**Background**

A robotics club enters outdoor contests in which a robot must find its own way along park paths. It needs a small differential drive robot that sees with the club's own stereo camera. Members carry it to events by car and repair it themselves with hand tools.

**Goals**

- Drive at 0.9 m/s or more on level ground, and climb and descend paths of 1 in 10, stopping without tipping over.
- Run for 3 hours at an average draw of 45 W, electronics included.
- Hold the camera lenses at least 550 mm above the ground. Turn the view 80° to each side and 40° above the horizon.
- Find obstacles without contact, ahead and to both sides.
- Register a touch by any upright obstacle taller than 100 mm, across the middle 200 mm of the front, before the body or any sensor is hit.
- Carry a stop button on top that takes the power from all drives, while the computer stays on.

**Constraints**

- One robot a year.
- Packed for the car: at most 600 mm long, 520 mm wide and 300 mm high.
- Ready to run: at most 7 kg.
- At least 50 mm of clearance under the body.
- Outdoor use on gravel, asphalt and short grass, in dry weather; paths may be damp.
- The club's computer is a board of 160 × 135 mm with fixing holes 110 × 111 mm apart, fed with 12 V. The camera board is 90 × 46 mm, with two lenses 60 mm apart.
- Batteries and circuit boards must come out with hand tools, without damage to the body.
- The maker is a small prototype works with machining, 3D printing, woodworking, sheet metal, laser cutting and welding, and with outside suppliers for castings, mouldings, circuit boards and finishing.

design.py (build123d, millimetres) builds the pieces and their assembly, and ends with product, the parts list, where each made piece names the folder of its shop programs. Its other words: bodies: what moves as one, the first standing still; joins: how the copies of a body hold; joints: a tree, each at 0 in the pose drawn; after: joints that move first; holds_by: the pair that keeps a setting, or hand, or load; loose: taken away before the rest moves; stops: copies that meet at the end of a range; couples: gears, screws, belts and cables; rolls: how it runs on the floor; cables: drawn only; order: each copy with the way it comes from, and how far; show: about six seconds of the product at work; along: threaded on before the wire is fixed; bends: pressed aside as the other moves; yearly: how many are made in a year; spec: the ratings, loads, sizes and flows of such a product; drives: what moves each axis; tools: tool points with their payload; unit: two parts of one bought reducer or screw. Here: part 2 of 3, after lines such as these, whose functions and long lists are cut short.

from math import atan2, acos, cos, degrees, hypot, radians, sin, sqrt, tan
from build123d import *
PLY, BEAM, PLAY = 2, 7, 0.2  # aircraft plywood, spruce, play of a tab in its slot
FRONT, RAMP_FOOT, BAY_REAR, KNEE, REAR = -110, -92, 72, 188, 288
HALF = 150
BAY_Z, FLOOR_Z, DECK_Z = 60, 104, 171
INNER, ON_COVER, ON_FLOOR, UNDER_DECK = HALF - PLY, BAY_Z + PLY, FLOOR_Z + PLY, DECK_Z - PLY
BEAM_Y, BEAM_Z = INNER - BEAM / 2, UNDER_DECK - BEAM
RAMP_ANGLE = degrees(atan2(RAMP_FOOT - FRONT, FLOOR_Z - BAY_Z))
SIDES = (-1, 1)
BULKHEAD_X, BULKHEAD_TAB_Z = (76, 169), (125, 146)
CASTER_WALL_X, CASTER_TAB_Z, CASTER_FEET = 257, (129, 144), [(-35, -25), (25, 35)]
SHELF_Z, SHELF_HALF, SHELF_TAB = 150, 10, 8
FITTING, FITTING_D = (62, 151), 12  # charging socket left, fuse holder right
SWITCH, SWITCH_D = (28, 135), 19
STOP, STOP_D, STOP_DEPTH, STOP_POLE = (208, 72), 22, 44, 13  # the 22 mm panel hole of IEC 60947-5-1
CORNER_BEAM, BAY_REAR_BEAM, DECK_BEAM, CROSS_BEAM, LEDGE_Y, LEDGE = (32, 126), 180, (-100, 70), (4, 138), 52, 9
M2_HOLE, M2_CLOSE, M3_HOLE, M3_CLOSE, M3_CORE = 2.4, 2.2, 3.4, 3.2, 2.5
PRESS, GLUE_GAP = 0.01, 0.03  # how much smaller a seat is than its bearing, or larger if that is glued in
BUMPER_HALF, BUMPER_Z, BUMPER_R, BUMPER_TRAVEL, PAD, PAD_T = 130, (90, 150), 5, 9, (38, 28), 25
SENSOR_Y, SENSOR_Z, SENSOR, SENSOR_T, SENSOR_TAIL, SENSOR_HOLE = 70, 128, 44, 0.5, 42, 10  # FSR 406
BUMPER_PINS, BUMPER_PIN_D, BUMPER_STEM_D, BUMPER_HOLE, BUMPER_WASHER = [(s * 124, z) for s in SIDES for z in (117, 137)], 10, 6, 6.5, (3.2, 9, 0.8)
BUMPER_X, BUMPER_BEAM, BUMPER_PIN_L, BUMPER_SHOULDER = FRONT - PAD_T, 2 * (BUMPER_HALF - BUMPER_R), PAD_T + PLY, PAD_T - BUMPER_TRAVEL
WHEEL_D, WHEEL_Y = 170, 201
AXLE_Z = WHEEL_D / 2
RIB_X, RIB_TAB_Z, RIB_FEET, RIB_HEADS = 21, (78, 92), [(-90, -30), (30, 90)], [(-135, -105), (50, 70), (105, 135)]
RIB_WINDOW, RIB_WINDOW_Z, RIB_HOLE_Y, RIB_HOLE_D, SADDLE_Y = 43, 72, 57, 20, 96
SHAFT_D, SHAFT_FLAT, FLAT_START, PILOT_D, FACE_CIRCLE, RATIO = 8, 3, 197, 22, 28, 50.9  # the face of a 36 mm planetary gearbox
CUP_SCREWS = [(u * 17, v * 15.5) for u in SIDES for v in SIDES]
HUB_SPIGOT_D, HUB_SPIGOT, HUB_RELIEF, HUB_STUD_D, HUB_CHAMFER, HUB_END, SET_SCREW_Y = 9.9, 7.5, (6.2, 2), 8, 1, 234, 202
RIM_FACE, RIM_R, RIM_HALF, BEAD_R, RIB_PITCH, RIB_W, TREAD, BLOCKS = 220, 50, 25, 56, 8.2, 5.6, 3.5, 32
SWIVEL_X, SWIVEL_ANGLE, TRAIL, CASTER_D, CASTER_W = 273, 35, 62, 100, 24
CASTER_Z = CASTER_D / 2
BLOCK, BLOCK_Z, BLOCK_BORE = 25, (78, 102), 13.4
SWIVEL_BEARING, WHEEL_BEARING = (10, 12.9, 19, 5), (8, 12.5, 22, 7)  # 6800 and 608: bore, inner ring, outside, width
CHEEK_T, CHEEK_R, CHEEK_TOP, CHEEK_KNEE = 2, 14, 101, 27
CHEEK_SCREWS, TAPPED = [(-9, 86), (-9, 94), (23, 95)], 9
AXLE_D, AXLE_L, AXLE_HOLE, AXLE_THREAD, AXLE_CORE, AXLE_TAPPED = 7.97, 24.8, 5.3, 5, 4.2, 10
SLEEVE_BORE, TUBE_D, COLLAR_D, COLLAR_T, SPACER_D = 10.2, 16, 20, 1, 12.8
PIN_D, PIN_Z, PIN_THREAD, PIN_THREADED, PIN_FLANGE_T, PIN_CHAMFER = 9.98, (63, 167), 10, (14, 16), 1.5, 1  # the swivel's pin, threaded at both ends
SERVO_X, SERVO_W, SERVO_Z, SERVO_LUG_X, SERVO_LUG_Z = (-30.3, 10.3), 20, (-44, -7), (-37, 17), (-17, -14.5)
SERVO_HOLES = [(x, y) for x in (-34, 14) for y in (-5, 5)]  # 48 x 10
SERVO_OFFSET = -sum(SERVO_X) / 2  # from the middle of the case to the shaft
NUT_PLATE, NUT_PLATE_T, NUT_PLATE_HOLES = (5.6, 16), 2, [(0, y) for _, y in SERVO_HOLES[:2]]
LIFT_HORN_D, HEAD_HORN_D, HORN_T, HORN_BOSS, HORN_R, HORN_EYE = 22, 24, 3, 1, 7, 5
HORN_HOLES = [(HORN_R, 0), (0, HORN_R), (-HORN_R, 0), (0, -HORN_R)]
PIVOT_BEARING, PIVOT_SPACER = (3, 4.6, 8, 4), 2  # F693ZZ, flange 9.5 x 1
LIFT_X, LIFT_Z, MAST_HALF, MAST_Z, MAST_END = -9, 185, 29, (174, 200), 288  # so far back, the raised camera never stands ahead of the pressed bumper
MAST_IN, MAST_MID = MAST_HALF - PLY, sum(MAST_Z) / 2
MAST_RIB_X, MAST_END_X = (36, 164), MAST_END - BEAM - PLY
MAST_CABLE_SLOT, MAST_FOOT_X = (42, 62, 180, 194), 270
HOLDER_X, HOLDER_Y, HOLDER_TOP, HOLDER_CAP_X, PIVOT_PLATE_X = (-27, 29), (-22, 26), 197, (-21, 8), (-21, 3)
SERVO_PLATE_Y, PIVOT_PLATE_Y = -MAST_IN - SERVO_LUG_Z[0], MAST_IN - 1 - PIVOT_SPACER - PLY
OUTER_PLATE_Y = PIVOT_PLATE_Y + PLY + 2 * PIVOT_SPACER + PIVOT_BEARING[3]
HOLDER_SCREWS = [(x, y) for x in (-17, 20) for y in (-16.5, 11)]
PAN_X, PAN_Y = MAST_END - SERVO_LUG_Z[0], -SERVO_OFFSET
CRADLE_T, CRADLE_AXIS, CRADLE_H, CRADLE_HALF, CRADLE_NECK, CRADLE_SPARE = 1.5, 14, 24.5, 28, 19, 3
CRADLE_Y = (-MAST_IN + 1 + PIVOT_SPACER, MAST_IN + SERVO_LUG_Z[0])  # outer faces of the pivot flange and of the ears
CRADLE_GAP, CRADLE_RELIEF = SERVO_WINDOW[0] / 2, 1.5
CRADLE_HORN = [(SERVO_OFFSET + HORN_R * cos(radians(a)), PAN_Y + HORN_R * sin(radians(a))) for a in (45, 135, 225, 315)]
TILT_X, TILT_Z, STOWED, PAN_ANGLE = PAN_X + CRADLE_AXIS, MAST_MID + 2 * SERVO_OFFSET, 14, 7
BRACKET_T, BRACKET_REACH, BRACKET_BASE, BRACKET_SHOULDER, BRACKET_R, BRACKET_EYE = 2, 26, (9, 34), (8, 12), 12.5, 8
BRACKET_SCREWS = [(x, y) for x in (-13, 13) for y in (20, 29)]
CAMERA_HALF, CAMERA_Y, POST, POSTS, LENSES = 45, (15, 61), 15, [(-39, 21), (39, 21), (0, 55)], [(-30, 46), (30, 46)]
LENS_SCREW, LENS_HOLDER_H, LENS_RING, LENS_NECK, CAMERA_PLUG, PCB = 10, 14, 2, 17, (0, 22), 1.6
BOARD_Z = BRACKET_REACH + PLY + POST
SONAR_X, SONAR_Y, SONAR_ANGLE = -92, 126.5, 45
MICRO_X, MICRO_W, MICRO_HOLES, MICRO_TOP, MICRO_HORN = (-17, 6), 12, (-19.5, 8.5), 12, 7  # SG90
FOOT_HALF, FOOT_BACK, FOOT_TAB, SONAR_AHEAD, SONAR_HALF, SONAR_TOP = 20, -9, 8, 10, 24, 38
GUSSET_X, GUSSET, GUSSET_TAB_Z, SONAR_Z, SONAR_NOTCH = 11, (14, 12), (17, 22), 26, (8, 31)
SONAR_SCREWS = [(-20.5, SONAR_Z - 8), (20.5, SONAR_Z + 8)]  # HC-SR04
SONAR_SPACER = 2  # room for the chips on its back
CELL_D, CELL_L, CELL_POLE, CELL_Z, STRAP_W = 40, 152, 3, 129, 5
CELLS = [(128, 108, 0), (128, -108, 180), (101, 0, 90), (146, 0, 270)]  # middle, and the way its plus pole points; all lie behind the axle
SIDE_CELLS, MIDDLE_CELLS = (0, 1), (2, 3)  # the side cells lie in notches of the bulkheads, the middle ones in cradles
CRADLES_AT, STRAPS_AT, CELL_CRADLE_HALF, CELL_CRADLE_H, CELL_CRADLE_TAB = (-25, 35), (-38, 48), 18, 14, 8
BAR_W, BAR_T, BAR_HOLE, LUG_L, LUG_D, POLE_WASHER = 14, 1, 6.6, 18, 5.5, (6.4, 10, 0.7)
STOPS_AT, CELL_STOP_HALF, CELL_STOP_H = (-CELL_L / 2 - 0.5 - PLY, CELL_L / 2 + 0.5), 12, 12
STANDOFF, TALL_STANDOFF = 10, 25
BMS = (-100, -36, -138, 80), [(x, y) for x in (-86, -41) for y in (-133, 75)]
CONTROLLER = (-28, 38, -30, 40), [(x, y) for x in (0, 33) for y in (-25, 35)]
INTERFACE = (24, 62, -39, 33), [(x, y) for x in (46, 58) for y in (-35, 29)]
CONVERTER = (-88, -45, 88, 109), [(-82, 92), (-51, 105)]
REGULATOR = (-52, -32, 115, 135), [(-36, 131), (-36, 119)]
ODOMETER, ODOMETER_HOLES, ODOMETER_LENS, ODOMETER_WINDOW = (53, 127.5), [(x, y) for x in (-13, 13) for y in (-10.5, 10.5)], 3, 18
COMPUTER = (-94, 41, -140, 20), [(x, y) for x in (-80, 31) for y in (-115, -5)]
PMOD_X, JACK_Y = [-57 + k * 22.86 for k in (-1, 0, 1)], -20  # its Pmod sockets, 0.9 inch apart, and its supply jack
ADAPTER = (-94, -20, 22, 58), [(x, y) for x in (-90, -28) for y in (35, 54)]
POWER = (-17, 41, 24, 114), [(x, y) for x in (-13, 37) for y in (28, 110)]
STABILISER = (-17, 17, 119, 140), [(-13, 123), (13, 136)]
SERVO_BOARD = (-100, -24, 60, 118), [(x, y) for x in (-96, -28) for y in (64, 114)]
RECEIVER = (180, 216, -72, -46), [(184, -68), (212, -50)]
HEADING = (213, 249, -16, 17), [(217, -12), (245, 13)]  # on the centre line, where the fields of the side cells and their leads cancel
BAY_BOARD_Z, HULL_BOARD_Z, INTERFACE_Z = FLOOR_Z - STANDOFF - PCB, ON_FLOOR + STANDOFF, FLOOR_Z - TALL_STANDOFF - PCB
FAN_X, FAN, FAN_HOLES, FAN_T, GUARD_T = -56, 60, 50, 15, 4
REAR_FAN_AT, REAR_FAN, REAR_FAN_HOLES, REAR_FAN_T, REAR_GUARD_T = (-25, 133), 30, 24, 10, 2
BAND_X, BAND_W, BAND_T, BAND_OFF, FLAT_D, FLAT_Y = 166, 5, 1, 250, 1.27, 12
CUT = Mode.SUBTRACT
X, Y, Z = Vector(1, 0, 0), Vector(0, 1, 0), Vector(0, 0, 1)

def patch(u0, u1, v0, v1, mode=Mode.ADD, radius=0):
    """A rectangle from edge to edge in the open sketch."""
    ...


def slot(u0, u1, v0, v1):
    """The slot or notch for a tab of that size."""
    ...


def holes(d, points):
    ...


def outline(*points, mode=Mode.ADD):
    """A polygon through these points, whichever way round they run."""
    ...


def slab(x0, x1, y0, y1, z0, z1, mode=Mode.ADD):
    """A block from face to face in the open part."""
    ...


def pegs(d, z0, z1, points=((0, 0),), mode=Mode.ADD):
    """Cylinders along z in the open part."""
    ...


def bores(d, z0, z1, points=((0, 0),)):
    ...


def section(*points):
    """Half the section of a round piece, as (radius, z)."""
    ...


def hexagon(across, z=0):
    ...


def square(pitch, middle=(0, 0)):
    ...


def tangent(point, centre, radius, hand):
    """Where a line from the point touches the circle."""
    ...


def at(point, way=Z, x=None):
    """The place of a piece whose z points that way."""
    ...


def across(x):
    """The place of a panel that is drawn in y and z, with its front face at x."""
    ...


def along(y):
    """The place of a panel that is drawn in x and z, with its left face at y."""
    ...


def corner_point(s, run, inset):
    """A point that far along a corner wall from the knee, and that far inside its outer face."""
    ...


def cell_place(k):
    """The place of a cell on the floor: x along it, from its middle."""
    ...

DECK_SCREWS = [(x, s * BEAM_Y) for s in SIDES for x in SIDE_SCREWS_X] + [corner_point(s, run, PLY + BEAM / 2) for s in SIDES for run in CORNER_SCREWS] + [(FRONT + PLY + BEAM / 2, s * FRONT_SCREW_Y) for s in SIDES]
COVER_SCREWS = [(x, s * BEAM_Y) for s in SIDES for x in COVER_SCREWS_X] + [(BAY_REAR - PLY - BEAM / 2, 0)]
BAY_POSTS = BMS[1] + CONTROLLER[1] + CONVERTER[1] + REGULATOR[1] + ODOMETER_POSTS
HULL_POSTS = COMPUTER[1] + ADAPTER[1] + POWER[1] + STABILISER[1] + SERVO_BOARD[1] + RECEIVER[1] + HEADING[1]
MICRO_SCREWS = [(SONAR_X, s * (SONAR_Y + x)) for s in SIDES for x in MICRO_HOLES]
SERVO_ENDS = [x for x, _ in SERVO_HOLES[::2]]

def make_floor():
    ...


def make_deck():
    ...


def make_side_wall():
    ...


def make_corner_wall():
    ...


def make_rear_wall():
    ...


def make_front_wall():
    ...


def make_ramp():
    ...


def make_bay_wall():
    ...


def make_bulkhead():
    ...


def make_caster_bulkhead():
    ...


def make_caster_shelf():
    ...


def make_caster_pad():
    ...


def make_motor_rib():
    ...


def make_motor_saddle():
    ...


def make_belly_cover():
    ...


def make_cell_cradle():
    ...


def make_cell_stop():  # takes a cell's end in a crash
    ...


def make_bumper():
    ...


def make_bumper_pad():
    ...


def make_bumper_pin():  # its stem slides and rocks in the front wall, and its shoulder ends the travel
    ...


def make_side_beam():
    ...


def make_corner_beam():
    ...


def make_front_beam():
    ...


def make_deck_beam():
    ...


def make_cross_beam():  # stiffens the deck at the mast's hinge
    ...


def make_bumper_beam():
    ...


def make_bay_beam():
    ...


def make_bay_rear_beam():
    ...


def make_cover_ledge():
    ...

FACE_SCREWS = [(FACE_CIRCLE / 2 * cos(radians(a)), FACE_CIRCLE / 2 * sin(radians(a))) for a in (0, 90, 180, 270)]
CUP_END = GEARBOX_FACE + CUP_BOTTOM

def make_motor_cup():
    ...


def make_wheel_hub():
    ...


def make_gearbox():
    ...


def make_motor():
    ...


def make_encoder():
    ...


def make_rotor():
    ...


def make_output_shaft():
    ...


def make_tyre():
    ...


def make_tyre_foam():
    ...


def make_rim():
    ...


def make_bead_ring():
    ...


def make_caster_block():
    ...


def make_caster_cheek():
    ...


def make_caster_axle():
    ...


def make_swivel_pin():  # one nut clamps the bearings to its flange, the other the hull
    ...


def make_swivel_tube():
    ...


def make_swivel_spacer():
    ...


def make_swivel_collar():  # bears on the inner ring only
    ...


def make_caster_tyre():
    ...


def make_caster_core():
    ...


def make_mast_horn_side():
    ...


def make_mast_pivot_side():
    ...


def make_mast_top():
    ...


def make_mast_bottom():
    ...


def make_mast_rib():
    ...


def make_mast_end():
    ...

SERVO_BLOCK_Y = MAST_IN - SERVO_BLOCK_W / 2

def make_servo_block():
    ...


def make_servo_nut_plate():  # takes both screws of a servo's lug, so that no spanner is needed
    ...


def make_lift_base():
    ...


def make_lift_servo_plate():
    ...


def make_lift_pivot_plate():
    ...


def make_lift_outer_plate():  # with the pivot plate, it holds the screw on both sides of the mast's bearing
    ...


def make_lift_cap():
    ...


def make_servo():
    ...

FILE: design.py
def make_servo_horn(d, screw, boss=0):
    with BuildPart() as horn:
        pegs(d, -HORN_T, 0)
        pegs(9, -5.4, -HORN_T)
        pegs(6, -19.9, -HORN_T)
        pegs(10, -19.9, -16.1)  # the output gear
        if boss:
            pegs(5, -HORN_T - boss, -HORN_T, HORN_HOLES)
        bores(screw, -HORN_T - boss, 0, HORN_HOLES)
        bores(HORN_EYE, -1.5, 0)
    return horn.part


# ================================================================ camera head
def channel(y0, y1, height, t):
    """The section of a sheet bent to a U, with an inner radius of one thickness."""
    with BuildSketch(Plane.YZ) as sketch:
        patch(y0, y1, 0, height + 4 * t, radius=2 * t)
        patch(y0 + t, y1 - t, t, height + 6 * t, CUT, radius=t)
        patch(y0, y1, height, height + 4 * t, CUT)
    return sketch.sketch


CRADLE_PLAN = [(CRADLE_NECK, CRADLE_Y[0]), (CRADLE_NECK, CRADLE_Y[0] + 4 * CRADLE_T), (CRADLE_HALF, 0), (CRADLE_HALF, CRADLE_Y[1]), (CRADLE_GAP, CRADLE_Y[1]),
               (CRADLE_GAP, CRADLE_Y[1] - 2 * CRADLE_T - CRADLE_RELIEF)]
CRADLE_EAR_HOLES = [(x + SERVO_OFFSET, CRADLE_AXIS + y) for x, y in SERVO_HOLES]
CRADLE_PIVOT_HOLES = [(-SERVO_OFFSET, CRADLE_AXIS), (CRADLE_SPARE, CRADLE_AXIS)]
CRADLE_R = 3


def make_tilt_cradle():
    with BuildPart() as cradle:
        extrude(channel(*CRADLE_Y, CRADLE_H, CRADLE_T), CRADLE_HALF, both=True)
        with BuildSketch():
            outline(*CRADLE_PLAN, *[(-x, y) for x, y in reversed(CRADLE_PLAN)])
            holes(M2_HOLE, CRADLE_HORN)
            holes(HORN_EYE, [(SERVO_OFFSET, PAN_Y)])  # for the horn's centre screw
        extrude(amount=CRADLE_H, mode=Mode.INTERSECT)
        fillet([e for e in cradle.edges().filter_by(Axis.Y).group_by(Axis.Z)[-1] if abs(abs(e.center().X) - CRADLE_GAP) > 0.1], CRADLE_R)
        with Locations(Plane.XZ):
            bores(M3_CLOSE, -CRADLE_Y[1], 0, CRADLE_EAR_HOLES)
            bores(M3_CLOSE, 0, -CRADLE_Y[0], CRADLE_PIVOT_HOLES)
    return cradle.part


def bracket_side():
    """The side of the camera bracket: x along its base, y out from the base's outer face."""
    eye, low, high = (0, BRACKET_REACH), (BRACKET_BASE[0], BRACKET_SHOULDER[0]), (BRACKET_BASE[1], BRACKET_SHOULDER[1])
    outline((BRACKET_BASE[0], 0), (BRACKET_BASE[1], 0), high, tangent(high, eye, BRACKET_R, 1), tangent(low, eye, BRACKET_R, -1), low)
    with Locations(eye):
        Circle(BRACKET_R)


def make_camera_bracket():
    with BuildPart() as bracket:
        extrude(channel(-MAST_HALF, MAST_HALF, BRACKET_REACH + BRACKET_R + 1, BRACKET_T), BRACKET_BASE[1] + 1, both=True)
        with BuildSketch(Plane.XZ):
            bracket_side()
        extrude(amount=MAST_HALF + 1, both=True, mode=Mode.INTERSECT)
        bores(M3_CLOSE, 0, BRACKET_T, [(y, x) for x, y in BRACKET_SCREWS])
        bores(BRACKET_EYE, 0, BRACKET_T, [(sum(BRACKET_BASE) / 2, 0)])
        with Locations(Plane.XZ):
            bores(M2_HOLE, MAST_IN, MAST_HALF, [(u, BRACKET_REACH + v) for u, v in HORN_HOLES])
            bores(HORN_EYE, MAST_IN, MAST_HALF, [(0, BRACKET_REACH)])
            bores(PIVOT_BEARING[2] - PRESS, -MAST_HALF, -MAST_IN, [(0, BRACKET_REACH)])
    return bracket.part


def make_camera_plate():
    with BuildPart() as plate:
        with BuildSketch():
            patch(-CAMERA_HALF, CAMERA_HALF, *CAMERA_Y)
            holes(M3_HOLE, BRACKET_SCREWS + POSTS)
        extrude(amount=PLY)
    return plate.part


LENS_SCREWS = [(x, y + s * LENS_SCREW) for x, y in LENSES for s in SIDES]


def make_camera_board():
    with BuildPart() as board:
        with BuildSketch():
            patch(-CAMERA_HALF, CAMERA_HALF, *CAMERA_Y)
            holes(M3_CLOSE, POSTS)
            holes(M2_CLOSE, LENS_SCREWS)
        extrude(amount=PCB)
    return board.part


def make_lens_holder():  # M12 x 0.5, screws 20 apart
    with BuildPart() as holder:
        with BuildSketch():
            Rectangle(17, 17)
            SlotCenterToCenter(2 * LENS_SCREW, 4.5, rotation=90)
        extrude(amount=5.5)
        pegs(15, 5.5, LENS_HOLDER_H)
        slab(-7.5, 7.5, -7.5, 7.5, 0, 4, CUT)
        bores(12, 0, LENS_HOLDER_H)
        bores(2, 0, 5.5, [(0, s * LENS_SCREW) for s in SIDES])
    return holder.part


def make_lens():
    with BuildPart() as lens:
        revolve(section((0, 7), (6, 7), (6, LENS_NECK), (7.5, LENS_NECK), (8.5, 18), (8.5, 25), (8, 26), (6.5, 26), (5, 24), (0, 25)), Axis.Z)
    return lens.part


# ================================================================ sonars
def make_sonar_foot():
    with BuildPart() as foot:
        with BuildSketch():
            patch(-FOOT_HALF, FOOT_HALF, FOOT_BACK, SONAR_AHEAD)
            patch(-FOOT_TAB, FOOT_TAB, SONAR_AHEAD, SONAR_AHEAD + PLY)
            holes(M2_HOLE, [(s * MICRO_HORN, 0) for s in SIDES])
            holes(HORN_EYE, [(0, 0)])  # for the horn's centre screw
        extrude(amount=PLY)
    return foot.part


def make_sonar_plate():
    with BuildPart() as plate:
        with BuildSketch():
            patch(-SONAR_HALF, SONAR_HALF, MICRO_TOP, SONAR_TOP)
            slot(-FOOT_TAB, FOOT_TAB, MICRO_TOP, MICRO_TOP + PLY)
            for s in SIDES:
                slot(s * GUSSET_X, s * (GUSSET_X + PLY), *GUSSET_TAB_Z)
            patch(-SONAR_NOTCH[0], SONAR_NOTCH[0], SONAR_NOTCH[1], SONAR_TOP, CUT)
            holes(M2_CLOSE, SONAR_SCREWS)
        extrude(amount=PLY)
    return plate.part


def make_sonar_gusset():
    low = MICRO_TOP + PLY
    with BuildPart() as gusset:
        with BuildSketch():
            outline((SONAR_AHEAD, low), (SONAR_AHEAD, low + GUSSET[1]), (SONAR_AHEAD - 2, low + GUSSET[1]), (SONAR_AHEAD - GUSSET[0], low + 2), (SONAR_AHEAD - GUSSET[0], low))
            patch(SONAR_AHEAD, SONAR_AHEAD + PLY, *GUSSET_TAB_Z)
        extrude(amount=PLY)
    return gusset.part


def make_sonar_board():  # HC-SR04: x across, y up, z ahead
    with BuildPart() as board:
        slab(-22.8, 22.8, SONAR_Z - 10.2, SONAR_Z + 10.2, 0, PCB)
        slab(-5, 5, SONAR_Z - 9, SONAR_Z - 5, PCB, PCB + 3.5)  # crystal
        for x in (-13, 0, 13):  # chips
            slab(x - 4.5, x + 4.5, SONAR_Z - 4, SONAR_Z + 2, -1.75, 0)
        bores(M2_CLOSE, 0, PCB, SONAR_SCREWS)
    return board.part


def make_transducer():
    with BuildPart() as can:
        pegs(16, 0, 12)
        bores(13, 11, 12)
    return can.part


def make_sonar_plug():
    with BuildPart() as plug:
        slab(-5.1, 5.1, SONAR_Z + 6, SONAR_Z + 23, -2.6, 0)
    return plug.part


def make_micro_servo():
    with BuildPart() as servo:
        slab(*MICRO_X, -MICRO_W / 2, MICRO_W / 2, -16, 6.5)
        slab(MICRO_HOLES[0] - 2.2, MICRO_HOLES[1] + 2.2, -MICRO_W / 2, MICRO_W / 2, 0, 2)
        pegs(11.6, 6.5, 9.4)
        pegs(5.5, 6.5, 9.4, [(-6, 0)])
        bores(M2_CLOSE, 0, 2, [(x, 0) for x in MICRO_HOLES])
        bores(4.86, 1, 10)
        bores(8.2, 1, 4)
    return servo.part


def make_micro_nut_plate():  # lies round the case, under the deck
    with BuildPart() as plate:
        with BuildSketch():
            patch(MICRO_HOLES[0] - 3, MICRO_HOLES[1] + 3, -MICRO_W / 2 - 2.5, MICRO_W / 2 + 2.5, radius=3)
            slot(*MICRO_X, -MICRO_W / 2 - PLAY / 2, MICRO_W / 2 + PLAY / 2)
        extrude(amount=NUT_PLATE_T)
        bores(2, 0, NUT_PLATE_T, [(x, 0) for x in MICRO_HOLES])
    return plate.part


def make_micro_horn():
    with BuildPart() as horn:
        with BuildSketch(Plane.XY.offset(MICRO_TOP - 2)):
            SlotCenterToCenter(2 * MICRO_HORN + 2, 5)
            Circle(3.5)
            holes(2, [(s * MICRO_HORN, 0) for s in SIDES])
        extrude(amount=2)
        pegs(4.8, 1.1, MICRO_TOP - 2)
        pegs(8, 1.1, 3.9)  # the output gear
    return horn.part


# ================================================================ cells, bought boards, fans and switches
CELL_END = CELL_L / 2 + CELL_POLE
BAR_PITCH = CELLS[3][0] - CELLS[2][0]


def make_cell():
    with BuildPart() as cell:
        pegs(CELL_D, -CELL_L / 2, CELL_L / 2)
        fillet(cell.edges().filter_by(GeomType.CIRCLE), 2)
        pegs(16, -CELL_END, CELL_END)
        for s in SIDES:
            bores(6, s * CELL_END, s * (CELL_END - 9))
    return cell.part


def make_cell_strap():
    with BuildPart() as strap:
        with BuildSketch():
            for grow, mode in ((1, Mode.ADD), (0, CUT)):
                r = CELL_D / 2 + grow
                patch(-r, r, FLOOR_Z - grow, CELL_Z, mode)
                with Locations((0, CELL_Z)):
                    Circle(r, mode=mode)
        extrude(amount=STRAP_W / 2, both=True)
    return strap.part


def make_bus_bar():
    with BuildPart() as bar:
        with BuildSketch():
            SlotCenterToCenter(BAR_PITCH, BAR_W)
            holes(BAR_HOLE, [(s * BAR_PITCH / 2, 0) for s in SIDES])
        extrude(amount=BAR_T)
    return bar.part


def make_ring_lug():
    with BuildPart() as lug:
        with BuildSketch():
            Circle(5.5)
            patch(0, LUG_L, -2, 2)
            holes(6.4, [(0, 0)])
        extrude(amount=BAR_T)
        with Locations(at((0, 0, LUG_D / 2), X)):
            pegs(LUG_D, 8, LUG_L)
    return lug.part


def card(board, parts, way):  # the small parts are left off
    """A circuit board on z = 0, with its larger parts (x0, x1, y0, y1, height) on top, or below if way is -1."""
    slab(*board[0], 0, PCB)
    face = PCB if way > 0 else 0
    for *plan, height in parts:
        slab(*plan, face, face + way * height)
    bores(M3_CLOSE, 0, PCB, board[1])


def make_protection_board():
    with BuildPart() as board:
        fets = [(x, x + 6, y, y + 7, 3) for x in (-93, -53) for y in range(-112, -4, 11)]
        balancers = [(x, x + 4, y, y + 6, 1.5) for x in (-78, -68, -58) for y in (12, 22, 44)]
        pads = [(-76, -48, -130, -120, 1), (-91, -80, 57, 70, 1), (-74, -62, 64, 76, 1), (-44, -38, -112, -96, 6)]
        card(BMS, fets + balancers + pads, -1)
    return board.part


def make_heat_spreader():
    with BuildPart() as spreader:
        slab(-17, 17, -27, 27, -6.5, 0)
        for x in (-11, 0, 11):
            slab(x - 1, x + 1, -27, 27, -6.5, -5.5, CUT)
        with Locations((0, 0, 0)), GridLocations(11, 10, 2, 5):
            pegs(4, -7.5, -6.5)
    return spreader.part


def make_shunt():
    with BuildPart() as shunt:
        for y in (-24, 24):
            slab(-6, 6, y - 1, y + 1, -5, 0)
        with Locations(at((0, 0, -4), Y)):
            pegs(1.8, -24, 24, [(x, 0) for x in (-4.5, -1.5, 1.5, 4.5)])
    return shunt.part


TERMINAL_X, TERMINAL_Y = (-20, -12), [-7.5 + 5 * k for k in range(6)]


def make_motor_controller():
    with BuildPart() as board:
        bridges = [(-6, 0, y, y + 5, 2) for y in range(-18, 28, 6)]
        card(CONTROLLER, bridges + [(8, 18, -2, 8, 1.6), (6, 18, -28, -22, 6), (6, 18, 32, 38, 6), (26, 34, -12, 22, 4)], -1)
    return board.part


def make_terminal_strip():
    with BuildPart() as strip:
        slab(*TERMINAL_X, TERMINAL_Y[0] - 2.5, TERMINAL_Y[-1] + 2.5, -10, 0)
        bores(3.4, -10, -8, [(sum(TERMINAL_X) / 2, y) for y in TERMINAL_Y])
    return strip.part


def make_capacitor():
    with BuildPart() as can:
        pegs(14, -18, 0)
        fillet(can.edges().sort_by(Axis.Z)[0], 1)
    return can.part


def make_interface_board():
    with BuildPart() as board:
        card(INTERFACE, [], 1)
    return board.part


def make_power_board():
    with BuildPart() as board:
        card(POWER, [], 1)
    return board.part


def make_adapter_board():
    with BuildPart() as board:
        card(ADAPTER, [], 1)
    return board.part


def make_stabiliser():
    with BuildPart() as board:
        card(STABILISER, [(-17, -11, 129, 139, 9), (11, 17, 120, 130, 9), (-6, 6, 124, 136, 7)], 1)
    return board.part


def make_servo_converter():
    with BuildPart() as board:
        card(CONVERTER, [(-88, -82, 98, 108, 9), (-51, -45, 89, 99, 9), (-76, -64, 89, 101, 7), (-62, -54, 90, 99, 4)], -1)
        pegs(7, -9, 0, [(-77, 105), (-59, 104)])
    return board.part


def make_regulator():
    with BuildPart() as board:
        card(REGULATOR, [(-66, -51, 121, 133, 5)], -1)
        pegs(6.3, -6, 0, [(-45, 120), (-45, 130)])
    return board.part


def make_odometer():
    with BuildPart() as board:
        card(((-16, 16, -13.5, 13.5), ODOMETER_HOLES), [(-15, -10, -6, 6, 6), (ODOMETER_LENS - 8, ODOMETER_LENS + 8, -7, 7, 8)], -1)
        pegs(14, -28, -8, [(ODOMETER_LENS, 0)])
    return board.part


def make_computer():  # only the sockets in use are drawn; they open sideways, to the adapter board and to the rear
    _, rear, _, right = COMPUTER[0]
    with BuildPart() as board:
        pmods = [(x - 8, x + 8, right - 8.5, right, 5.4) for x in PMOD_X]
        ports = [(rear - 14, rear, y - wide / 2, y + wide / 2, high) for y, wide, high in ((JACK_Y, 9, 11), (-36, 8, 3), (-76, 16, 13))]  # supply, USB, Ethernet
        card(COMPUTER, pmods + ports + [(-39, -15, -72, -48, 10), (-9, 1, -78, -64, 1.2), (-9, 1, -56, -42, 1.2), (-83, -69, -88, -32, 6)], 1)
        for x in PMOD_X:
            slab(x - 7.2, x + 7.2, right - 7, right, PCB + 0.5, PCB + 4.6, CUT)
    return board.part


def make_servo_board():
    with BuildPart() as board:
        card(SERVO_BOARD, [(-91, -33, 66, 76, 9), (-91, -33, 106, 116, 9), (-81, -45, 86, 96, 5), (-99, -91, 81, 104, 9), (-37, -25, 81, 101, 9)], 1)
    return board.part


def make_receiver():
    with BuildPart() as board:
        card(RECEIVER, [(189, 207, -68, -50, 6), (180, 185, -59, -49, 5)], 1)
    return board.part


def make_heading_unit():
    with BuildPart() as unit:
        card(HEADING, [(221, 241, -16, 17, 8), (213, 221, -6, 10, 6)], 1)
    return unit.part


def fan(size, pitch, depth, hole):  # frame and rotor are drawn as one
    with BuildSketch() as frame:
        RectangleRounded(size, size, size / 12)
        holes(size - 3, [(0, 0)])
        holes(hole, square(pitch))
    extrude(frame.sketch, depth)
    pegs(size * 0.42, 0, depth)
    with PolarLocations(0, 4, start_angle=45):
        slab(0, size / 2 - 1, -1, 1, depth - 1.5, depth)
    with PolarLocations(size * 0.32, 7), Locations((0, 0, depth / 2 - 1)):
        Box(size * 0.26, size * 0.18, 0.8, rotation=(35, 0, 0))


def make_belly_fan():
    with BuildPart() as part:
        fan(FAN, FAN_HOLES, FAN_T, M3_HOLE)
    return part.part


def make_rear_fan():
    with BuildPart() as part:
        fan(REAR_FAN, REAR_FAN_HOLES, REAR_FAN_T, M3_CLOSE)
    return part.part


def make_fan_nut_plate():
    with BuildPart() as plate:
        with BuildSketch():
            RectangleRounded(REAR_FAN, REAR_FAN, 2.5)
            holes(REAR_FAN - 3, [(0, 0)])
        extrude(amount=NUT_PLATE_T)
        bores(3, 0, NUT_PLATE_T, square(REAR_FAN_HOLES))
    return plate.part


def grille(size, pitch, rings, bar):
    with BuildSketch() as sketch:
        RectangleRounded(size, size, size / 15)
        step = (size / 2 - bar) / rings
        for k in range(rings, 0, -1):
            Circle(k * step, mode=CUT)
            if k > 1:
                Circle((k - 1) * step + bar)
        with PolarLocations(0, 4, start_angle=45):
            patch(0, size / 2, -bar / 2, bar / 2)
        with PolarLocations(0, 4):
            patch((rings - 1) * step, size / 2, -bar / 2, bar / 2)
        holes(M3_HOLE, square(pitch))
    return sketch.sketch


def make_belly_guard():
    with BuildPart() as guard:
        extrude(grille(FAN, FAN_HOLES, 5, 1.8), GUARD_T)
        with Locations(*[(x, y, GUARD_T) for x, y in square(FAN_HOLES)]):
            CounterSinkHole(M3_HOLE / 2, 3.36, counter_sink_angle=90)
    return guard.part


def make_rear_guard():
    with BuildPart() as guard:
        extrude(grille(REAR_FAN, REAR_FAN_HOLES, 3, 1.2), REAR_GUARD_T)
    return guard.part


# panel parts: the panel's outer face is z = 0
def make_charging_socket():
    with BuildPart() as socket:
        revolve(section((0, -18), (4, -18), (4, -10), (FITTING_D / 2, -10), (FITTING_D / 2, 0), (7, 0), (7, 1.2), (6.2, 2), (2.9, 2), (2.9, -8), (1.2, -8), (1.2, 0), (0, 0)), Axis.Z)
    return socket.part


def make_fuse_holder():
    with BuildPart() as holder:
        revolve(section((0, -24), (4.5, -24), (4.5, -10), (FITTING_D / 2, -10), (FITTING_D / 2, 0), (7, 0), (7, 2), (5, 2), (5, 8), (0, 8)), Axis.Z)
    return holder.part


def make_main_switch():
    with BuildPart() as switch:
        revolve(section((0, -22), (8, -22), (8, -12), (SWITCH_D / 2, -12), (SWITCH_D / 2, 0), (11.5, 0), (11, 1.5), (8.5, 1.5), (8.5, 0.5), (7.5, 0.5), (7.5, 2), (0, 2.5)), Axis.Z)
    return switch.part


def make_stop_button():
    with BuildPart() as button:
        with BuildSketch(Plane.XZ):
            outline((0, -24), (5, -24), (5, -16), (STOP_D / 2, -16), (STOP_D / 2, 0), (14.5, 0), (14.5, 5), (9, 6), (9, 13), (16, 15), (16, 21), (0, 21))
            with Locations((0, 21)):
                Ellipse(16, 4.5)
            patch(-20, 0, 0, 30, CUT)
        revolve(axis=Axis.Z)
    return button.part


def make_stop_collar():
    with BuildPart() as collar:
        pegs(36, -10, -PLY)
        slab(-15, 15, -18, 18, -24, -10)
        bores(STOP_D, -17, 0)
        bores(10.4, -24, 0)
    return collar.part


def make_stop_contact():
    with BuildPart() as block:
        slab(-17, 17, -6, 6, -STOP_DEPTH, -24)
        for s in SIDES:
            slab(s * 9, s * 17, -4, 4, -STOP_DEPTH, 5 - STOP_DEPTH, CUT)
            pegs(5, 2 - STOP_DEPTH, 5 - STOP_DEPTH, [(s * STOP_POLE, 0)])
    return block.part


def make_force_sensor():
    with BuildPart() as sensor:
        slab(-SENSOR / 2, SENSOR / 2, -SENSOR / 2, SENSOR / 2, 0, SENSOR_T)
        slab(0, SENSOR_TAIL, -3.8, 3.8, 0, SENSOR_T)
    return sensor.part


def make_retaining_band():  # holds the folded mast in transport; it is pulled off over the tail before a run
    top = MAST_Z[1]
    half = [(HALF, FLOOR_Z), (HALF, DECK_Z), (MAST_HALF, top), (FLAT_Y + 4 * FLAT_D, top + FLAT_D + 0.6)]
    with BuildPart() as band:
        with BuildSketch() as loop:
            outline(*half, *[(-y, z) for y, z in reversed(half)])
            inside = loop.sketch_local
            offset(amount=BAND_T)
            add(inside, mode=CUT)
            with Locations((HALF - 32, DECK_Z + 11.5)):  # the knot and its two ends
                Ellipse(6, 3.5)
                patch(3, 4, 0, 22)
                with Locations(Rot(0, 0, -70)):
                    patch(0, 1, 0, 20)
        extrude(amount=BAND_W / 2, both=True)
    return band.part


# ================================================================ standard parts
HEADS = {"ISO7380": {3: (5.7, 1.65), 5: (9.5, 2.75), 6: (10.5, 3.3)}, "ISO7045": {2: (4, 1.6), 3: (5.6, 2.4)}, "ISO4762": {2: (3.8, 2), 3: (5.5, 3)}}
NUTS = {2: (4, 1.6), 3: (5.5, 2.4), 8: (13, 6.8), 10: (16, 8.4)}


def make_screw(kind, d, length):
    wide, high = HEADS[kind][d]
    r = wide / 2
    head = {"ISO7380": [(r, high * 0.15), (r * 0.9, high * 0.4), (r * 0.65, high * 0.8), (r * 0.4, high)], "ISO7045": [(r, high * 0.45), (r * 0.85, high * 0.8), (r * 0.57, high)],
            "ISO4762": [(r, high * 0.9), (r * 0.9, high)]}[kind]
    with BuildPart() as screw:
        revolve(section((0, -length), (d * 0.38, -length), (d / 2, d * 0.12 - length), (d / 2, 0), (r, 0), *head, (0, high)), Axis.Z)
        if kind == "ISO7045":
            with PolarLocations(0, 2, angular_range=180):
                slab(-d * 0.45, d * 0.45, -d * 0.1, d * 0.1, high * 0.4, high, CUT)
        else:
            extrude(hexagon(d * (0.8 if kind == "ISO4762" else 0.63), high * 0.45), high, mode=CUT)
    return screw.part


def make_countersunk_screw(d, length, wide, point):
    with BuildPart() as screw:
        revolve(section((0, -length), (d * 0.05 if point else d * 0.4, -length), (d / 2, (point or d * 0.1) - length), (d / 2, (d - wide) / 2), (wide / 2, 0), (0, 0)), Axis.Z)
        with PolarLocations(0, 2, angular_range=180):
            slab(-d * 0.45, d * 0.45, -d * 0.1, d * 0.1, -d * 0.35, 0, CUT)
    return screw.part


def make_set_screw():
    with BuildPart() as screw:
        revolve(section((0, -8), (1.55, -8), (2, -7.5), (2, 0), (0, 0)), Axis.Z)
        extrude(hexagon(2, -2.5), 2.5, mode=CUT)
    return screw.part


def make_nut(d, across, high, insert=0):
    with BuildPart() as nut:
        extrude(hexagon(across), high)
        if insert:
            revolve(section((0, high), (across * 0.47, high), (across * 0.4, high + insert), (0, high + insert)), Axis.Z)
        bores(d, 0, high + insert)
    return nut.part


def make_ring(bore, d, width):
    with BuildPart() as ring:
        pegs(d, 0, width)
        bores(bore, 0, width)
    return ring.part


def make_outer_ring(bearing, flange=0):
    _, inner, d, width = bearing
    with BuildPart() as ring:
        pegs(d, 0, width)
        if flange:
            pegs(flange, width - 1, width)
        bores(inner + 0.06, 0, width)
        for z in (0, width - 0.3):  # the shields lie below the rings' faces
            bores(d - (d - inner) / 3, z, z + 0.3)
    return ring.part


def make_inner_ring(bearing):
    return make_ring(bearing[0], bearing[1], bearing[3])


def make_rubber_foot():
    with BuildPart() as foot:
        revolve(section((0, -3), (4.2, -3), (5, 0), (0, 0)), Axis.Z)
    return foot.part


# ================================================================ places
AXLES = [at((0, 0, AXLE_Z), s * Y, -s * X) for s in SIDES]
WHEELS = [axle * Pos(0, 0, WHEEL_Y) for axle in AXLES]
FORK = Location((SWIVEL_X, 0, 0), SWIVEL_ANGLE)
FORK_SIDE = FORK * Plane.XZ.location  # x along the trail, y up, z across
CASTER = FORK_SIDE * Pos(TRAIL, CASTER_Z)
LIFT_SERVO = at((LIFT_X, -MAST_IN, LIFT_Z), -Y, -X)
PAN_SERVO = at((PAN_X, PAN_Y, MAST_MID), X, -Y)
PANNED = Pos(0, PAN_Y, MAST_MID) * Rot(PAN_ANGLE, 0, 0) * Pos(0, -PAN_Y, -MAST_MID)
PAN_HORN = PANNED * PAN_SERVO * Rot(0, 0, 45)
CRADLE = PANNED * at((PAN_X, 0, TILT_Z - SERVO_OFFSET), X, -Z)
TILT_SERVO = PANNED * at((TILT_X, MAST_IN, TILT_Z), Y, Z)
TILT_HORN = TILT_SERVO * Rot(0, 0, -STOWED)
HEAD = PANNED * Pos(TILT_X, 0, TILT_Z) * Rot(0, -STOWED, 0) * at((0, 0, 0), -X, -Y)
PIVOTS = [at((LIFT_X, MAST_IN - 1, LIFT_Z), Y), PANNED * at((TILT_X, 1 - MAST_IN, TILT_Z), -Y)]
MICRO_SERVOS = [at((SONAR_X, s * SONAR_Y, DECK_Z), Z, s * Y) for s in SIDES]
SONARS = [Location((SONAR_X, s * SONAR_Y, DECK_Z), 90 - s * SONAR_ANGLE) for s in SIDES]
SONAR_FACES = [sonar * at((0, SONAR_AHEAD + PLY + SONAR_SPACER, 0), Y, -X) for sonar in SONARS]
CORNERS = [at((KNEE, s * HALF, 0), (-s, -1, 0), (1, -s, 0)) * Pos(0, 0, -PLY if s < 0 else 0) for s in SIDES]
CELL_AXES = [Location((x, y, CELL_Z), heading) * at((0, 0, 0), X) for x, y, heading in CELLS]
BAR = at((sum(c[0] for c in CELLS[2:]) / 2, CELL_END, CELL_Z), Y)
LUGS = [at((CELLS[k][0] + s * CELL_END, CELLS[k][1], CELL_Z), s * X, Z) for k in SIDE_CELLS for s in SIDES] + [at((CELLS[k][0], -CELL_END, CELL_Z), -Y, Z) for k in MIDDLE_CELLS]
POLES = LUGS + [BAR * Pos(s * BAR_PITCH / 2, 0) for s in SIDES]
BAY_BOARDS, HULL_BOARDS = Pos(0, 0, BAY_BOARD_Z), Pos(0, 0, HULL_BOARD_Z)
BELLY, REAR_VENT = at((FAN_X, 0, BAY_Z), -Z), at((REAR, *REAR_FAN_AT), X)
FITTINGS = [at((FITTING[0], s * HALF, FITTING[1]), s * Y) for s in SIDES]
MAIN_SWITCH, STOP_BUTTON = at((REAR, *SWITCH), X), Pos(*STOP, DECK_Z)
SENSORS = [at((FRONT, s * SENSOR_Y, SENSOR_Z), -X, -s * Y) for s in SIDES]
BUMPER_GUIDES = [at((BUMPER_X, y, z), X) for y, z in BUMPER_PINS]
FLIP = Rot(180, 0, 0)
LEDGE_X = FRONT + PLY / cos(radians(RAMP_ANGLE)) + (FLOOR_Z - ON_COVER - BEAM / 2) * tan(radians(RAMP_ANGLE))


def copies(piece, places):
    return [place * piece for place in places]


if __name__ == "__main__":
    button_3x6, button_3x8, pan_2x6, cap_2x6 = make_screw("ISO7380", 3, 6), make_screw("ISO7380", 3, 8), make_screw("ISO7045", 2, 6), make_screw("ISO4762", 2, 6)
    nut_3, nut_2 = make_nut(3, *NUTS[3], 1.6), make_nut(2, *NUTS[2])
    wood_screw, servo, nut_plate = make_countersunk_screw(2, 8, 4, 2.4), make_servo(), make_servo_nut_plate()
    standoff = lambda length: make_nut(3, NUTS[3][0], length)
    assembly = Compound(children=[
        Pos(0, 0, FLOOR_Z) * make_floor(),  # Floor-1
        Pos(0, 0, UNDER_DECK) * make_deck(),  # Deck-1
        *copies(make_side_wall(), [along(-HALF), along(INNER)]),  # Side wall
        *copies(make_corner_wall(), CORNERS),  # Corner wall
        across(REAR - PLY) * make_rear_wall(),  # Rear wall-1
        across(FRONT) * make_front_wall(),  # Front wall-1
        at((FRONT, 0, FLOOR_Z), (cos(radians(RAMP_ANGLE)), 0, sin(radians(RAMP_ANGLE))), Y) * make_ramp(),  # Ramp-1
        across(BAY_REAR - PLY) * make_bay_wall(),  # Bay wall-1
        *copies(make_bulkhead(), [across(x) for x in BULKHEAD_X]),  # Bulkhead

        across(CASTER_WALL_X) * make_caster_bulkhead(),  # Caster bulkhead-1
        Pos(SWIVEL_X, 0, SHELF_Z) * make_caster_shelf(),  # Caster shelf-1
        Pos(SWIVEL_X, 0, ON_FLOOR) * make_caster_pad(),  # Caster pad-1
        *copies(make_motor_rib(), [across(-RIB_X - PLY), across(RIB_X)]),  # Motor rib
        *copies(make_motor_saddle(), [along(y) for y in (-SADDLE_Y - 2 * PLY, -SADDLE_Y - PLY, SADDLE_Y, SADDLE_Y + PLY)]),  # Motor saddle
        Pos(0, 0, BAY_Z) * make_belly_cover(),  # Belly cover-1
        *copies(make_cell_cradle(), [cell_place(k) * across(x) for k in MIDDLE_CELLS for x in CRADLES_AT]),  # Cell cradle
        *copies(make_cell_stop(), [cell_place(k) * across(x) for k in range(len(CELLS)) for x in STOPS_AT]),  # Cell stop
        *copies(make_side_beam(), [Pos(0, s * BEAM_Y, BEAM_Z) for s in SIDES]),  # Side beam
        *copies(make_corner_beam(), [Location((*corner_point(s, 0, PLY + BEAM / 2), BEAM_Z), -45 * s) for s in SIDES]),  # Corner beam
        Location((FRONT + PLY + BEAM / 2, 0, BEAM_Z), 90) * make_front_beam(),  # Front beam-1
        Pos(0, 0, BEAM_Z) * make_deck_beam(),  # Deck beam-1
        *copies(make_cross_beam(), [Location((LIFT_X + 10, 0, BEAM_Z), 90 * s) for s in SIDES]),  # Cross beam
        *copies(make_bay_beam(), [Pos(0, s * BEAM_Y, ON_COVER + BEAM) * FLIP for s in SIDES]),  # Bay beam
        Location((BAY_REAR - PLY - BEAM / 2, 0, ON_COVER + BEAM), 90) * FLIP * make_bay_rear_beam(),  # Bay rear beam-1
        *copies(make_cover_ledge(), [Pos(LEDGE_X, s * LEDGE_Y, ON_COVER) for s in SIDES]),  # Cover ledge
        *copies(wood_screw, [Pos(x, y, DECK_Z - 0.1) for x, y in DECK_SCREWS]),  # Deck screw
        *copies(wood_screw, [Pos(x, y, BAY_Z + 0.1) * FLIP for x, y in COVER_SCREWS]),  # Cover screw
        *copies(make_force_sensor(), SENSORS),  # Force sensor
        *copies(make_bumper_pad(), SENSORS),  # Bumper pad
        across(BUMPER_X - PLY) * make_bumper(),  # Bumper-1
        *copies(make_bumper_beam(), [at((BUMPER_X, 0, z), X) for z in (BUMPER_Z[0] + BEAM / 2, BUMPER_Z[1] - BEAM / 2)]),  # Bumper beam
        *copies(make_bumper_pin(), BUMPER_GUIDES),  # Bumper pin
        *copies(make_ring(*BUMPER_WASHER), [guide * Pos(0, 0, BUMPER_PIN_L) for guide in BUMPER_GUIDES]),  # Bumper washer
        *copies(button_3x8, [guide * end for end in (Pos(0, 0, -PLY) * FLIP, Pos(0, 0, BUMPER_PIN_L + BUMPER_WASHER[2])) for guide in BUMPER_GUIDES]),  # Bumper screw, thread lock

        *copies(make_motor_cup(), AXLES),  # Motor cup
        *copies(button_3x6, [axle * Pos(u, v, INNER) * FLIP for axle in AXLES for u, v in CUP_SCREWS]),  # Cup screw, thread lock
        *copies(make_gearbox(), AXLES),  # Gearbox
        *copies(make_motor(), AXLES),  # Motor
        *copies(make_encoder(), AXLES),  # Encoder
        *copies(make_rotor(), AXLES),  # Rotor
        *copies(make_output_shaft(), AXLES),  # Output shaft
        *copies(button_3x8, [axle * Pos(u, v, CUP_END) for axle in AXLES for u, v in FACE_SCREWS]),  # Gearbox screw, thread lock
        *copies(make_wheel_hub(), AXLES),  # Wheel hub
        *copies(make_set_screw(), [axle * at((0, SHAFT_FLAT + 8, SET_SCREW_Y), Y) for axle in AXLES]),  # Hub set screw, thread lock
        *copies(make_rim(), WHEELS),  # Rim
        *copies(make_tyre(), WHEELS),  # Tyre
        *copies(make_tyre_foam(), WHEELS),  # Tyre foam
        *copies(make_bead_ring(), [wheel * turn * Pos(0, 0, RIM_HALF) for wheel in WHEELS for turn in (Location(), FLIP)]),  # Bead ring
        *copies(make_ring(8.4, 24, 2), [axle * Pos(0, 0, RIM_FACE) for axle in AXLES]),  # Wheel washer
        *copies(make_nut(8, *NUTS[8], 2.4), [axle * Pos(0, 0, RIM_FACE + 2) for axle in AXLES]),  # Wheel nut

        FORK * make_swivel_pin(),  # Swivel pin-1
        FORK * Pos(0, 0, SHELF_Z + PLY) * make_ring(10.5, 20, 2),  # Swivel washer-1
        FORK * Pos(0, 0, ON_FLOOR + PLY) * make_swivel_tube(),  # Swivel tube-1
        FORK * Pos(0, 0, BLOCK_Z[0] - 2 * COLLAR_T) * make_swivel_collar(),  # Swivel collar-1
        *copies(make_inner_ring(SWIVEL_BEARING), [FORK * Pos(0, 0, z) for z in (BLOCK_Z[1] - SWIVEL_BEARING[3], BLOCK_Z[0])]),  # Swivel inner ring
        *copies(make_outer_ring(SWIVEL_BEARING), [FORK * Pos(0, 0, z) for z in (BLOCK_Z[1] - SWIVEL_BEARING[3], BLOCK_Z[0])]),  # Swivel outer ring
        FORK * Pos(0, 0, BLOCK_Z[0] + SWIVEL_BEARING[3]) * make_swivel_spacer(),  # Swivel spacer-1
        *copies(make_nut(PIN_THREAD, *NUTS[PIN_THREAD], 3), [FORK * Pos(0, 0, BLOCK_Z[0] - 2 * COLLAR_T) * FLIP, FORK * Pos(0, 0, SHELF_Z + PLY + 2)]),  # Swivel nut
        FORK * make_caster_block(),  # Caster block-1
        *copies(make_caster_cheek(), [FORK_SIDE * Pos(0, 0, z) for z in (BLOCK / 2, -BLOCK / 2 - CHEEK_T)]),  # Caster cheek
        *copies(button_3x8, [FORK_SIDE * Pos(u, v) * turn * Pos(0, 0, BLOCK / 2 + CHEEK_T) for turn in (Location(), FLIP) for u, v in CHEEK_SCREWS]),  # Cheek screw, thread lock
        CASTER * Pos(0, 0, -AXLE_L / 2) * make_caster_axle(),  # Caster axle-1
        *copies(make_screw("ISO7380", AXLE_THREAD, 10), [CASTER * turn * Pos(0, 0, BLOCK / 2 + CHEEK_T) for turn in (Location(), FLIP)]),  # Axle screw, thread lock
        *copies(make_ring(8.1, 11, 0.5), [CASTER * turn * Pos(0, 0, CASTER_W / 2) for turn in (Location(), FLIP)]),  # Speed ring
        CASTER * Pos(0, 0, WHEEL_BEARING[3] - CASTER_W / 2) * make_ring(8.1, 11, CASTER_W - 2 * WHEEL_BEARING[3]),  # Skate spacer-1
        *copies(make_inner_ring(WHEEL_BEARING), [CASTER * turn * Pos(0, 0, CASTER_W / 2 - WHEEL_BEARING[3]) for turn in (Location(), FLIP)]),  # Caster inner ring
        *copies(make_outer_ring(WHEEL_BEARING), [CASTER * turn * Pos(0, 0, CASTER_W / 2 - WHEEL_BEARING[3]) for turn in (Location(), FLIP)]),  # Caster outer ring
        CASTER * make_caster_core(),  # Caster core-1
        CASTER * make_caster_tyre(),  # Caster tyre-1

        Pos(0, 0, DECK_Z) * make_lift_base(),  # Lift base-1
        *copies(make_lift_servo_plate(), [along(SERVO_PLATE_Y), along(SERVO_PLATE_Y + PLY)]),  # Lift servo plate
        along(PIVOT_PLATE_Y) * make_lift_pivot_plate(),  # Lift pivot plate-1
        along(OUTER_PLATE_Y) * make_lift_outer_plate(),  # Lift outer plate-1
        Pos(0, 0, HOLDER_TOP) * make_lift_cap(),  # Lift cap-1
        *copies(button_3x8, [Pos(x, y, DECK_Z + PLY) for x, y in HOLDER_SCREWS]),  # Holder screw
        *copies(nut_3, [Pos(x, y, UNDER_DECK) * FLIP for x, y in HOLDER_SCREWS]),  # Holder nut
        LIFT_SERVO * servo,  # Lift servo-1
        LIFT_SERVO * make_servo_horn(LIFT_HORN_D, 3),  # Lift horn-1
        *copies(make_screw("ISO7045", 3, 10), [LIFT_SERVO * Pos(x, y, SERVO_LUG_Z[1]) for x, y in SERVO_HOLES]),  # Lift servo screw, thread lock
        *copies(nut_plate, [LIFT_SERVO * Pos(x, 0, SERVO_LUG_Z[0] - 2 * PLY - NUT_PLATE_T) for x in SERVO_ENDS]),  # Servo nut plate
        *copies(make_screw("ISO7380", 3, 5), [LIFT_SERVO * Pos(x, y, PLY) for x, y in HORN_HOLES]),  # Lift horn screw, thread lock
        along(-MAST_HALF) * make_mast_horn_side(),  # Mast horn side-1
        along(MAST_IN) * make_mast_pivot_side(),  # Mast pivot side-1
        Pos(0, 0, MAST_Z[1] - PLY) * make_mast_top(),  # Mast top-1
        Pos(0, 0, MAST_Z[0]) * make_mast_bottom(),  # Mast bottom-1
        *copies(make_mast_rib(), [across(x) for x in MAST_RIB_X]),  # Mast rib
        across(MAST_END_X) * make_mast_end(),  # Mast end-1
        *copies(make_servo_block(), [at((MAST_END - BEAM, s * SERVO_BLOCK_Y, MAST_MID), X, -s * Z) for s in SIDES]),  # Servo block
        Pos(MAST_FOOT_X, 0, MAST_Z[0]) * make_rubber_foot(),  # Mast foot-1
        *copies(make_inner_ring(PIVOT_BEARING), PIVOTS),  # Pivot inner ring
        *copies(make_outer_ring(PIVOT_BEARING, 9.5), PIVOTS),  # Pivot outer ring
        *copies(make_ring(3.1, 4.5, PIVOT_SPACER), [pivot * FLIP for pivot in PIVOTS] + [PIVOTS[0] * Pos(0, 0, PIVOT_BEARING[3])]),  # Pivot spacer
        at((LIFT_X, OUTER_PLATE_Y + PLY, LIFT_Z), Y) * make_screw("ISO7045", 3, 16),  # Lift pivot screw-1
        PIVOTS[1] * Pos(0, 0, PIVOT_BEARING[3]) * make_screw("ISO4762", 3, 12),  # Pivot screw-1
        *copies(nut_3, [pivot * Pos(0, 0, -PIVOT_SPACER - t) * FLIP for pivot, t in zip(PIVOTS, (PLY, CRADLE_T))]),  # Pivot nut

        *copies(servo, [PAN_SERVO, TILT_SERVO]),  # Head servo
        *copies(make_servo_horn(HEAD_HORN_D, 2, HORN_BOSS), [PAN_HORN, TILT_HORN]),  # Head horn
        *copies(make_screw("ISO7045", 3, 16), [PAN_SERVO * Pos(x, y, SERVO_LUG_Z[1]) for x, y in SERVO_HOLES]),  # Pan servo screw, thread lock
        *copies(nut_plate, [PAN_SERVO * Pos(x, 0, SERVO_LUG_Z[0] - BEAM - PLY - NUT_PLATE_T) for x in SERVO_ENDS]),  # Servo nut plate
        CRADLE * make_tilt_cradle(),  # Tilt cradle-1
        *copies(pan_2x6, [PAN_HORN * Pos(x, y, CRADLE_T) for x, y in HORN_HOLES]),  # Head horn screw
        *copies(button_3x8, [TILT_SERVO * Pos(x, y, SERVO_LUG_Z[0] - CRADLE_T) * FLIP for x, y in SERVO_HOLES]),  # Tilt servo screw, thread lock
        *copies(nut_plate, [TILT_SERVO * Pos(x, 0, SERVO_LUG_Z[1]) for x in SERVO_ENDS]),  # Servo nut plate
        HEAD * at((0, 0, BRACKET_REACH), -Z, Y) * make_camera_bracket(),  # Camera bracket-1
        *copies(pan_2x6, [TILT_HORN * Pos(x, y, BRACKET_T) for x, y in HORN_HOLES]),  # Head horn screw
        HEAD * Pos(0, 0, BRACKET_REACH) * make_camera_plate(),  # Camera plate-1
        *copies(button_3x8, [HEAD * Pos(x, y, BRACKET_REACH - BRACKET_T) * FLIP for x, y in BRACKET_SCREWS]),  # Plate screw
        *copies(nut_3, [HEAD * Pos(x, y, BRACKET_REACH + PLY) for x, y in BRACKET_SCREWS]),  # Plate nut
        *copies(make_ring(3, 6.5, POST), [HEAD * Pos(x, y, BRACKET_REACH + PLY) for x, y in POSTS]),  # Camera post
        *copies(button_3x8, [HEAD * Pos(x, y, z) * turn for z, turn in ((BRACKET_REACH, FLIP), (BOARD_Z + PCB, Location())) for x, y in POSTS]),  # Post screw
        HEAD * Pos(0, 0, BOARD_Z) * make_camera_board(),  # Camera board-1
        *copies(make_lens_holder(), [HEAD * Pos(x, y, BOARD_Z + PCB) for x, y in LENSES]),  # Lens holder
        *copies(make_lens(), [HEAD * Pos(x, y, BOARD_Z + PCB) for x, y in LENSES]),  # Lens
        *copies(make_ring(12, 15, LENS_RING), [HEAD * Pos(x, y, BOARD_Z + PCB + LENS_HOLDER_H) for x, y in LENSES]),  # Lens lock ring
        *copies(cap_2x6, [HEAD * Pos(x, y, BOARD_Z) * FLIP for x, y in LENS_SCREWS]),  # Lens screw

        *copies(make_micro_servo(), MICRO_SERVOS),  # Sonar servo
        *copies(cap_2x6, [Pos(x, y, DECK_Z + 2) for x, y in MICRO_SCREWS]),  # Micro screw
        *copies(make_micro_nut_plate(), [servo * Pos(0, 0, -PLY - NUT_PLATE_T) for servo in MICRO_SERVOS]),  # Micro nut plate
        *copies(make_micro_horn(), SONARS),  # Sonar horn
        *copies(make_sonar_foot(), [sonar * Pos(0, 0, MICRO_TOP) for sonar in SONARS]),  # Sonar foot
        *copies(make_screw("ISO4762", 2, 4), [sonar * Pos(s * MICRO_HORN, 0, MICRO_TOP + PLY) for sonar in SONARS for s in SIDES]),  # Foot screw
        *copies(make_sonar_plate(), [face * Pos(0, 0, -SONAR_SPACER - PLY) for face in SONAR_FACES]),  # Sonar plate
        *copies(make_sonar_gusset(), [sonar * across(x) for sonar in SONARS for x in (-GUSSET_X - PLY, GUSSET_X)]),  # Sonar gusset
        *copies(make_sonar_board(), SONAR_FACES),  # Sonar board
        *copies(make_transducer(), [face * Pos(s * 13, SONAR_Z, PCB) for face in SONAR_FACES for s in SIDES]),  # Sonar transducer
        *copies(make_sonar_plug(), SONAR_FACES),  # Sonar plug
        *copies(make_ring(M2_CLOSE, 4, SONAR_SPACER), [face * Pos(x, y, -SONAR_SPACER) for face in SONAR_FACES for x, y in SONAR_SCREWS]),  # Sonar spacer
        *copies(make_screw("ISO4762", 2, 8), [face * Pos(x, y, PCB) for face in SONAR_FACES for x, y in SONAR_SCREWS]),  # Sonar screw
        *copies(nut_2, [face * Pos(x, y, -SONAR_SPACER - PLY) * FLIP for face in SONAR_FACES for x, y in SONAR_SCREWS]),  # Sonar nut

        *copies(make_cell(), CELL_AXES),  # Cell
        *copies(make_cell_strap(), [cell_place(k) * across(x) for k in range(len(CELLS)) for x in STRAPS_AT]),  # Cell strap
        BAR * make_bus_bar(),  # Bus bar-1
        *copies(make_ring_lug(), LUGS),  # Ring lug
        *copies(make_ring(*POLE_WASHER), [pole * Pos(0, 0, BAR_T) for pole in POLES]),  # Pole washer
        *copies(make_screw("ISO7380", 6, 8), [pole * Pos(0, 0, BAR_T + POLE_WASHER[2]) for pole in POLES]),  # Pole screw
        *copies(standoff(STANDOFF), [Pos(x, y, FLOOR_Z - STANDOFF) for x, y in BAY_POSTS] + [Pos(x, y, ON_FLOOR) for x, y in HULL_POSTS]),  # Standoff
        *copies(standoff(TALL_STANDOFF), [Pos(x, y, FLOOR_Z - TALL_STANDOFF) for x, y in INTERFACE[1]]),  # Tall standoff
        *copies(button_3x6, [Pos(x, y, ON_FLOOR) for x, y in BAY_POSTS + INTERFACE[1]]),  # Upper floor screw
        *copies(button_3x6, [Pos(x, y, FLOOR_Z) * FLIP for x, y in HULL_POSTS]),  # Lower floor screw
        *copies(button_3x6, [Pos(x, y, BAY_BOARD_Z) * FLIP for x, y in BAY_POSTS]),  # Bay board screw
        *copies(button_3x6, [Pos(x, y, INTERFACE_Z) * FLIP for x, y in INTERFACE[1]]),  # Interface screw
        *copies(button_3x6, [Pos(x, y, HULL_BOARD_Z + PCB) for x, y in HULL_POSTS]),  # Hull board screw
        BAY_BOARDS * make_protection_board(),  # Protection board-1
        *copies(make_heat_spreader(), [BAY_BOARDS * Pos(-70, y) for y in (-87, -32)]),  # Heat spreader
        BAY_BOARDS * Pos(-92, 29) * make_shunt(),  # Shunt-1
        BAY_BOARDS * make_motor_controller(),  # Motor controller-1
        BAY_BOARDS * make_terminal_strip(),  # Terminal strip-1
        *copies(make_capacitor(), [BAY_BOARDS * Pos(-13.5, y) for y in (-19, 29)]),  # Capacitor
        Pos(0, 0, INTERFACE_Z) * make_interface_board(),  # Interface board-1
        BAY_BOARDS * make_servo_converter(),  # Servo converter-1
        BAY_BOARDS * make_regulator(),  # Regulator-1
        *copies(make_odometer(), [BAY_BOARDS * Pos(ODOMETER[0], s * ODOMETER[1]) for s in SIDES]),  # Odometer
        HULL_BOARDS * make_computer(),  # Computer-1
        HULL_BOARDS * make_adapter_board(),  # Adapter board-1
        HULL_BOARDS * make_power_board(),  # Power board-1
        HULL_BOARDS * make_stabiliser(),  # Stabiliser-1
        HULL_BOARDS * make_servo_board(),  # Servo board-1
        HULL_BOARDS * make_receiver(),  # Satellite receiver-1
        HULL_BOARDS * make_heading_unit(),  # Heading unit-1
        BELLY * Pos(0, 0, -PLY) * FLIP * make_belly_fan(),  # Belly fan-1
        BELLY * make_belly_guard(),  # Belly fan guard-1
        *copies(make_countersunk_screw(3, 25, 6.72, 0), [BELLY * Pos(x, y, GUARD_T) for x, y in square(FAN_HOLES)]),  # Belly fan screw
        *copies(nut_3, [BELLY * Pos(x, y, -PLY - FAN_T) * FLIP for x, y in square(FAN_HOLES)]),  # Belly fan nut
        REAR_VENT * Pos(0, 0, -PLY) * FLIP * make_rear_fan(),  # Rear fan-1
        REAR_VENT * make_rear_guard(),  # Rear fan guard-1
        *copies(make_screw("ISO7045", 3, 20), [REAR_VENT * Pos(x, y, REAR_GUARD_T) for x, y in square(REAR_FAN_HOLES)]),  # Rear fan screw, nylon patch
        REAR_VENT * Pos(0, 0, -PLY - REAR_FAN_T - NUT_PLATE_T) * make_fan_nut_plate(),  # Fan nut plate-1
        FITTINGS[0] * make_charging_socket(),  # Charging socket-1
        FITTINGS[1] * make_fuse_holder(),  # Fuse holder-1
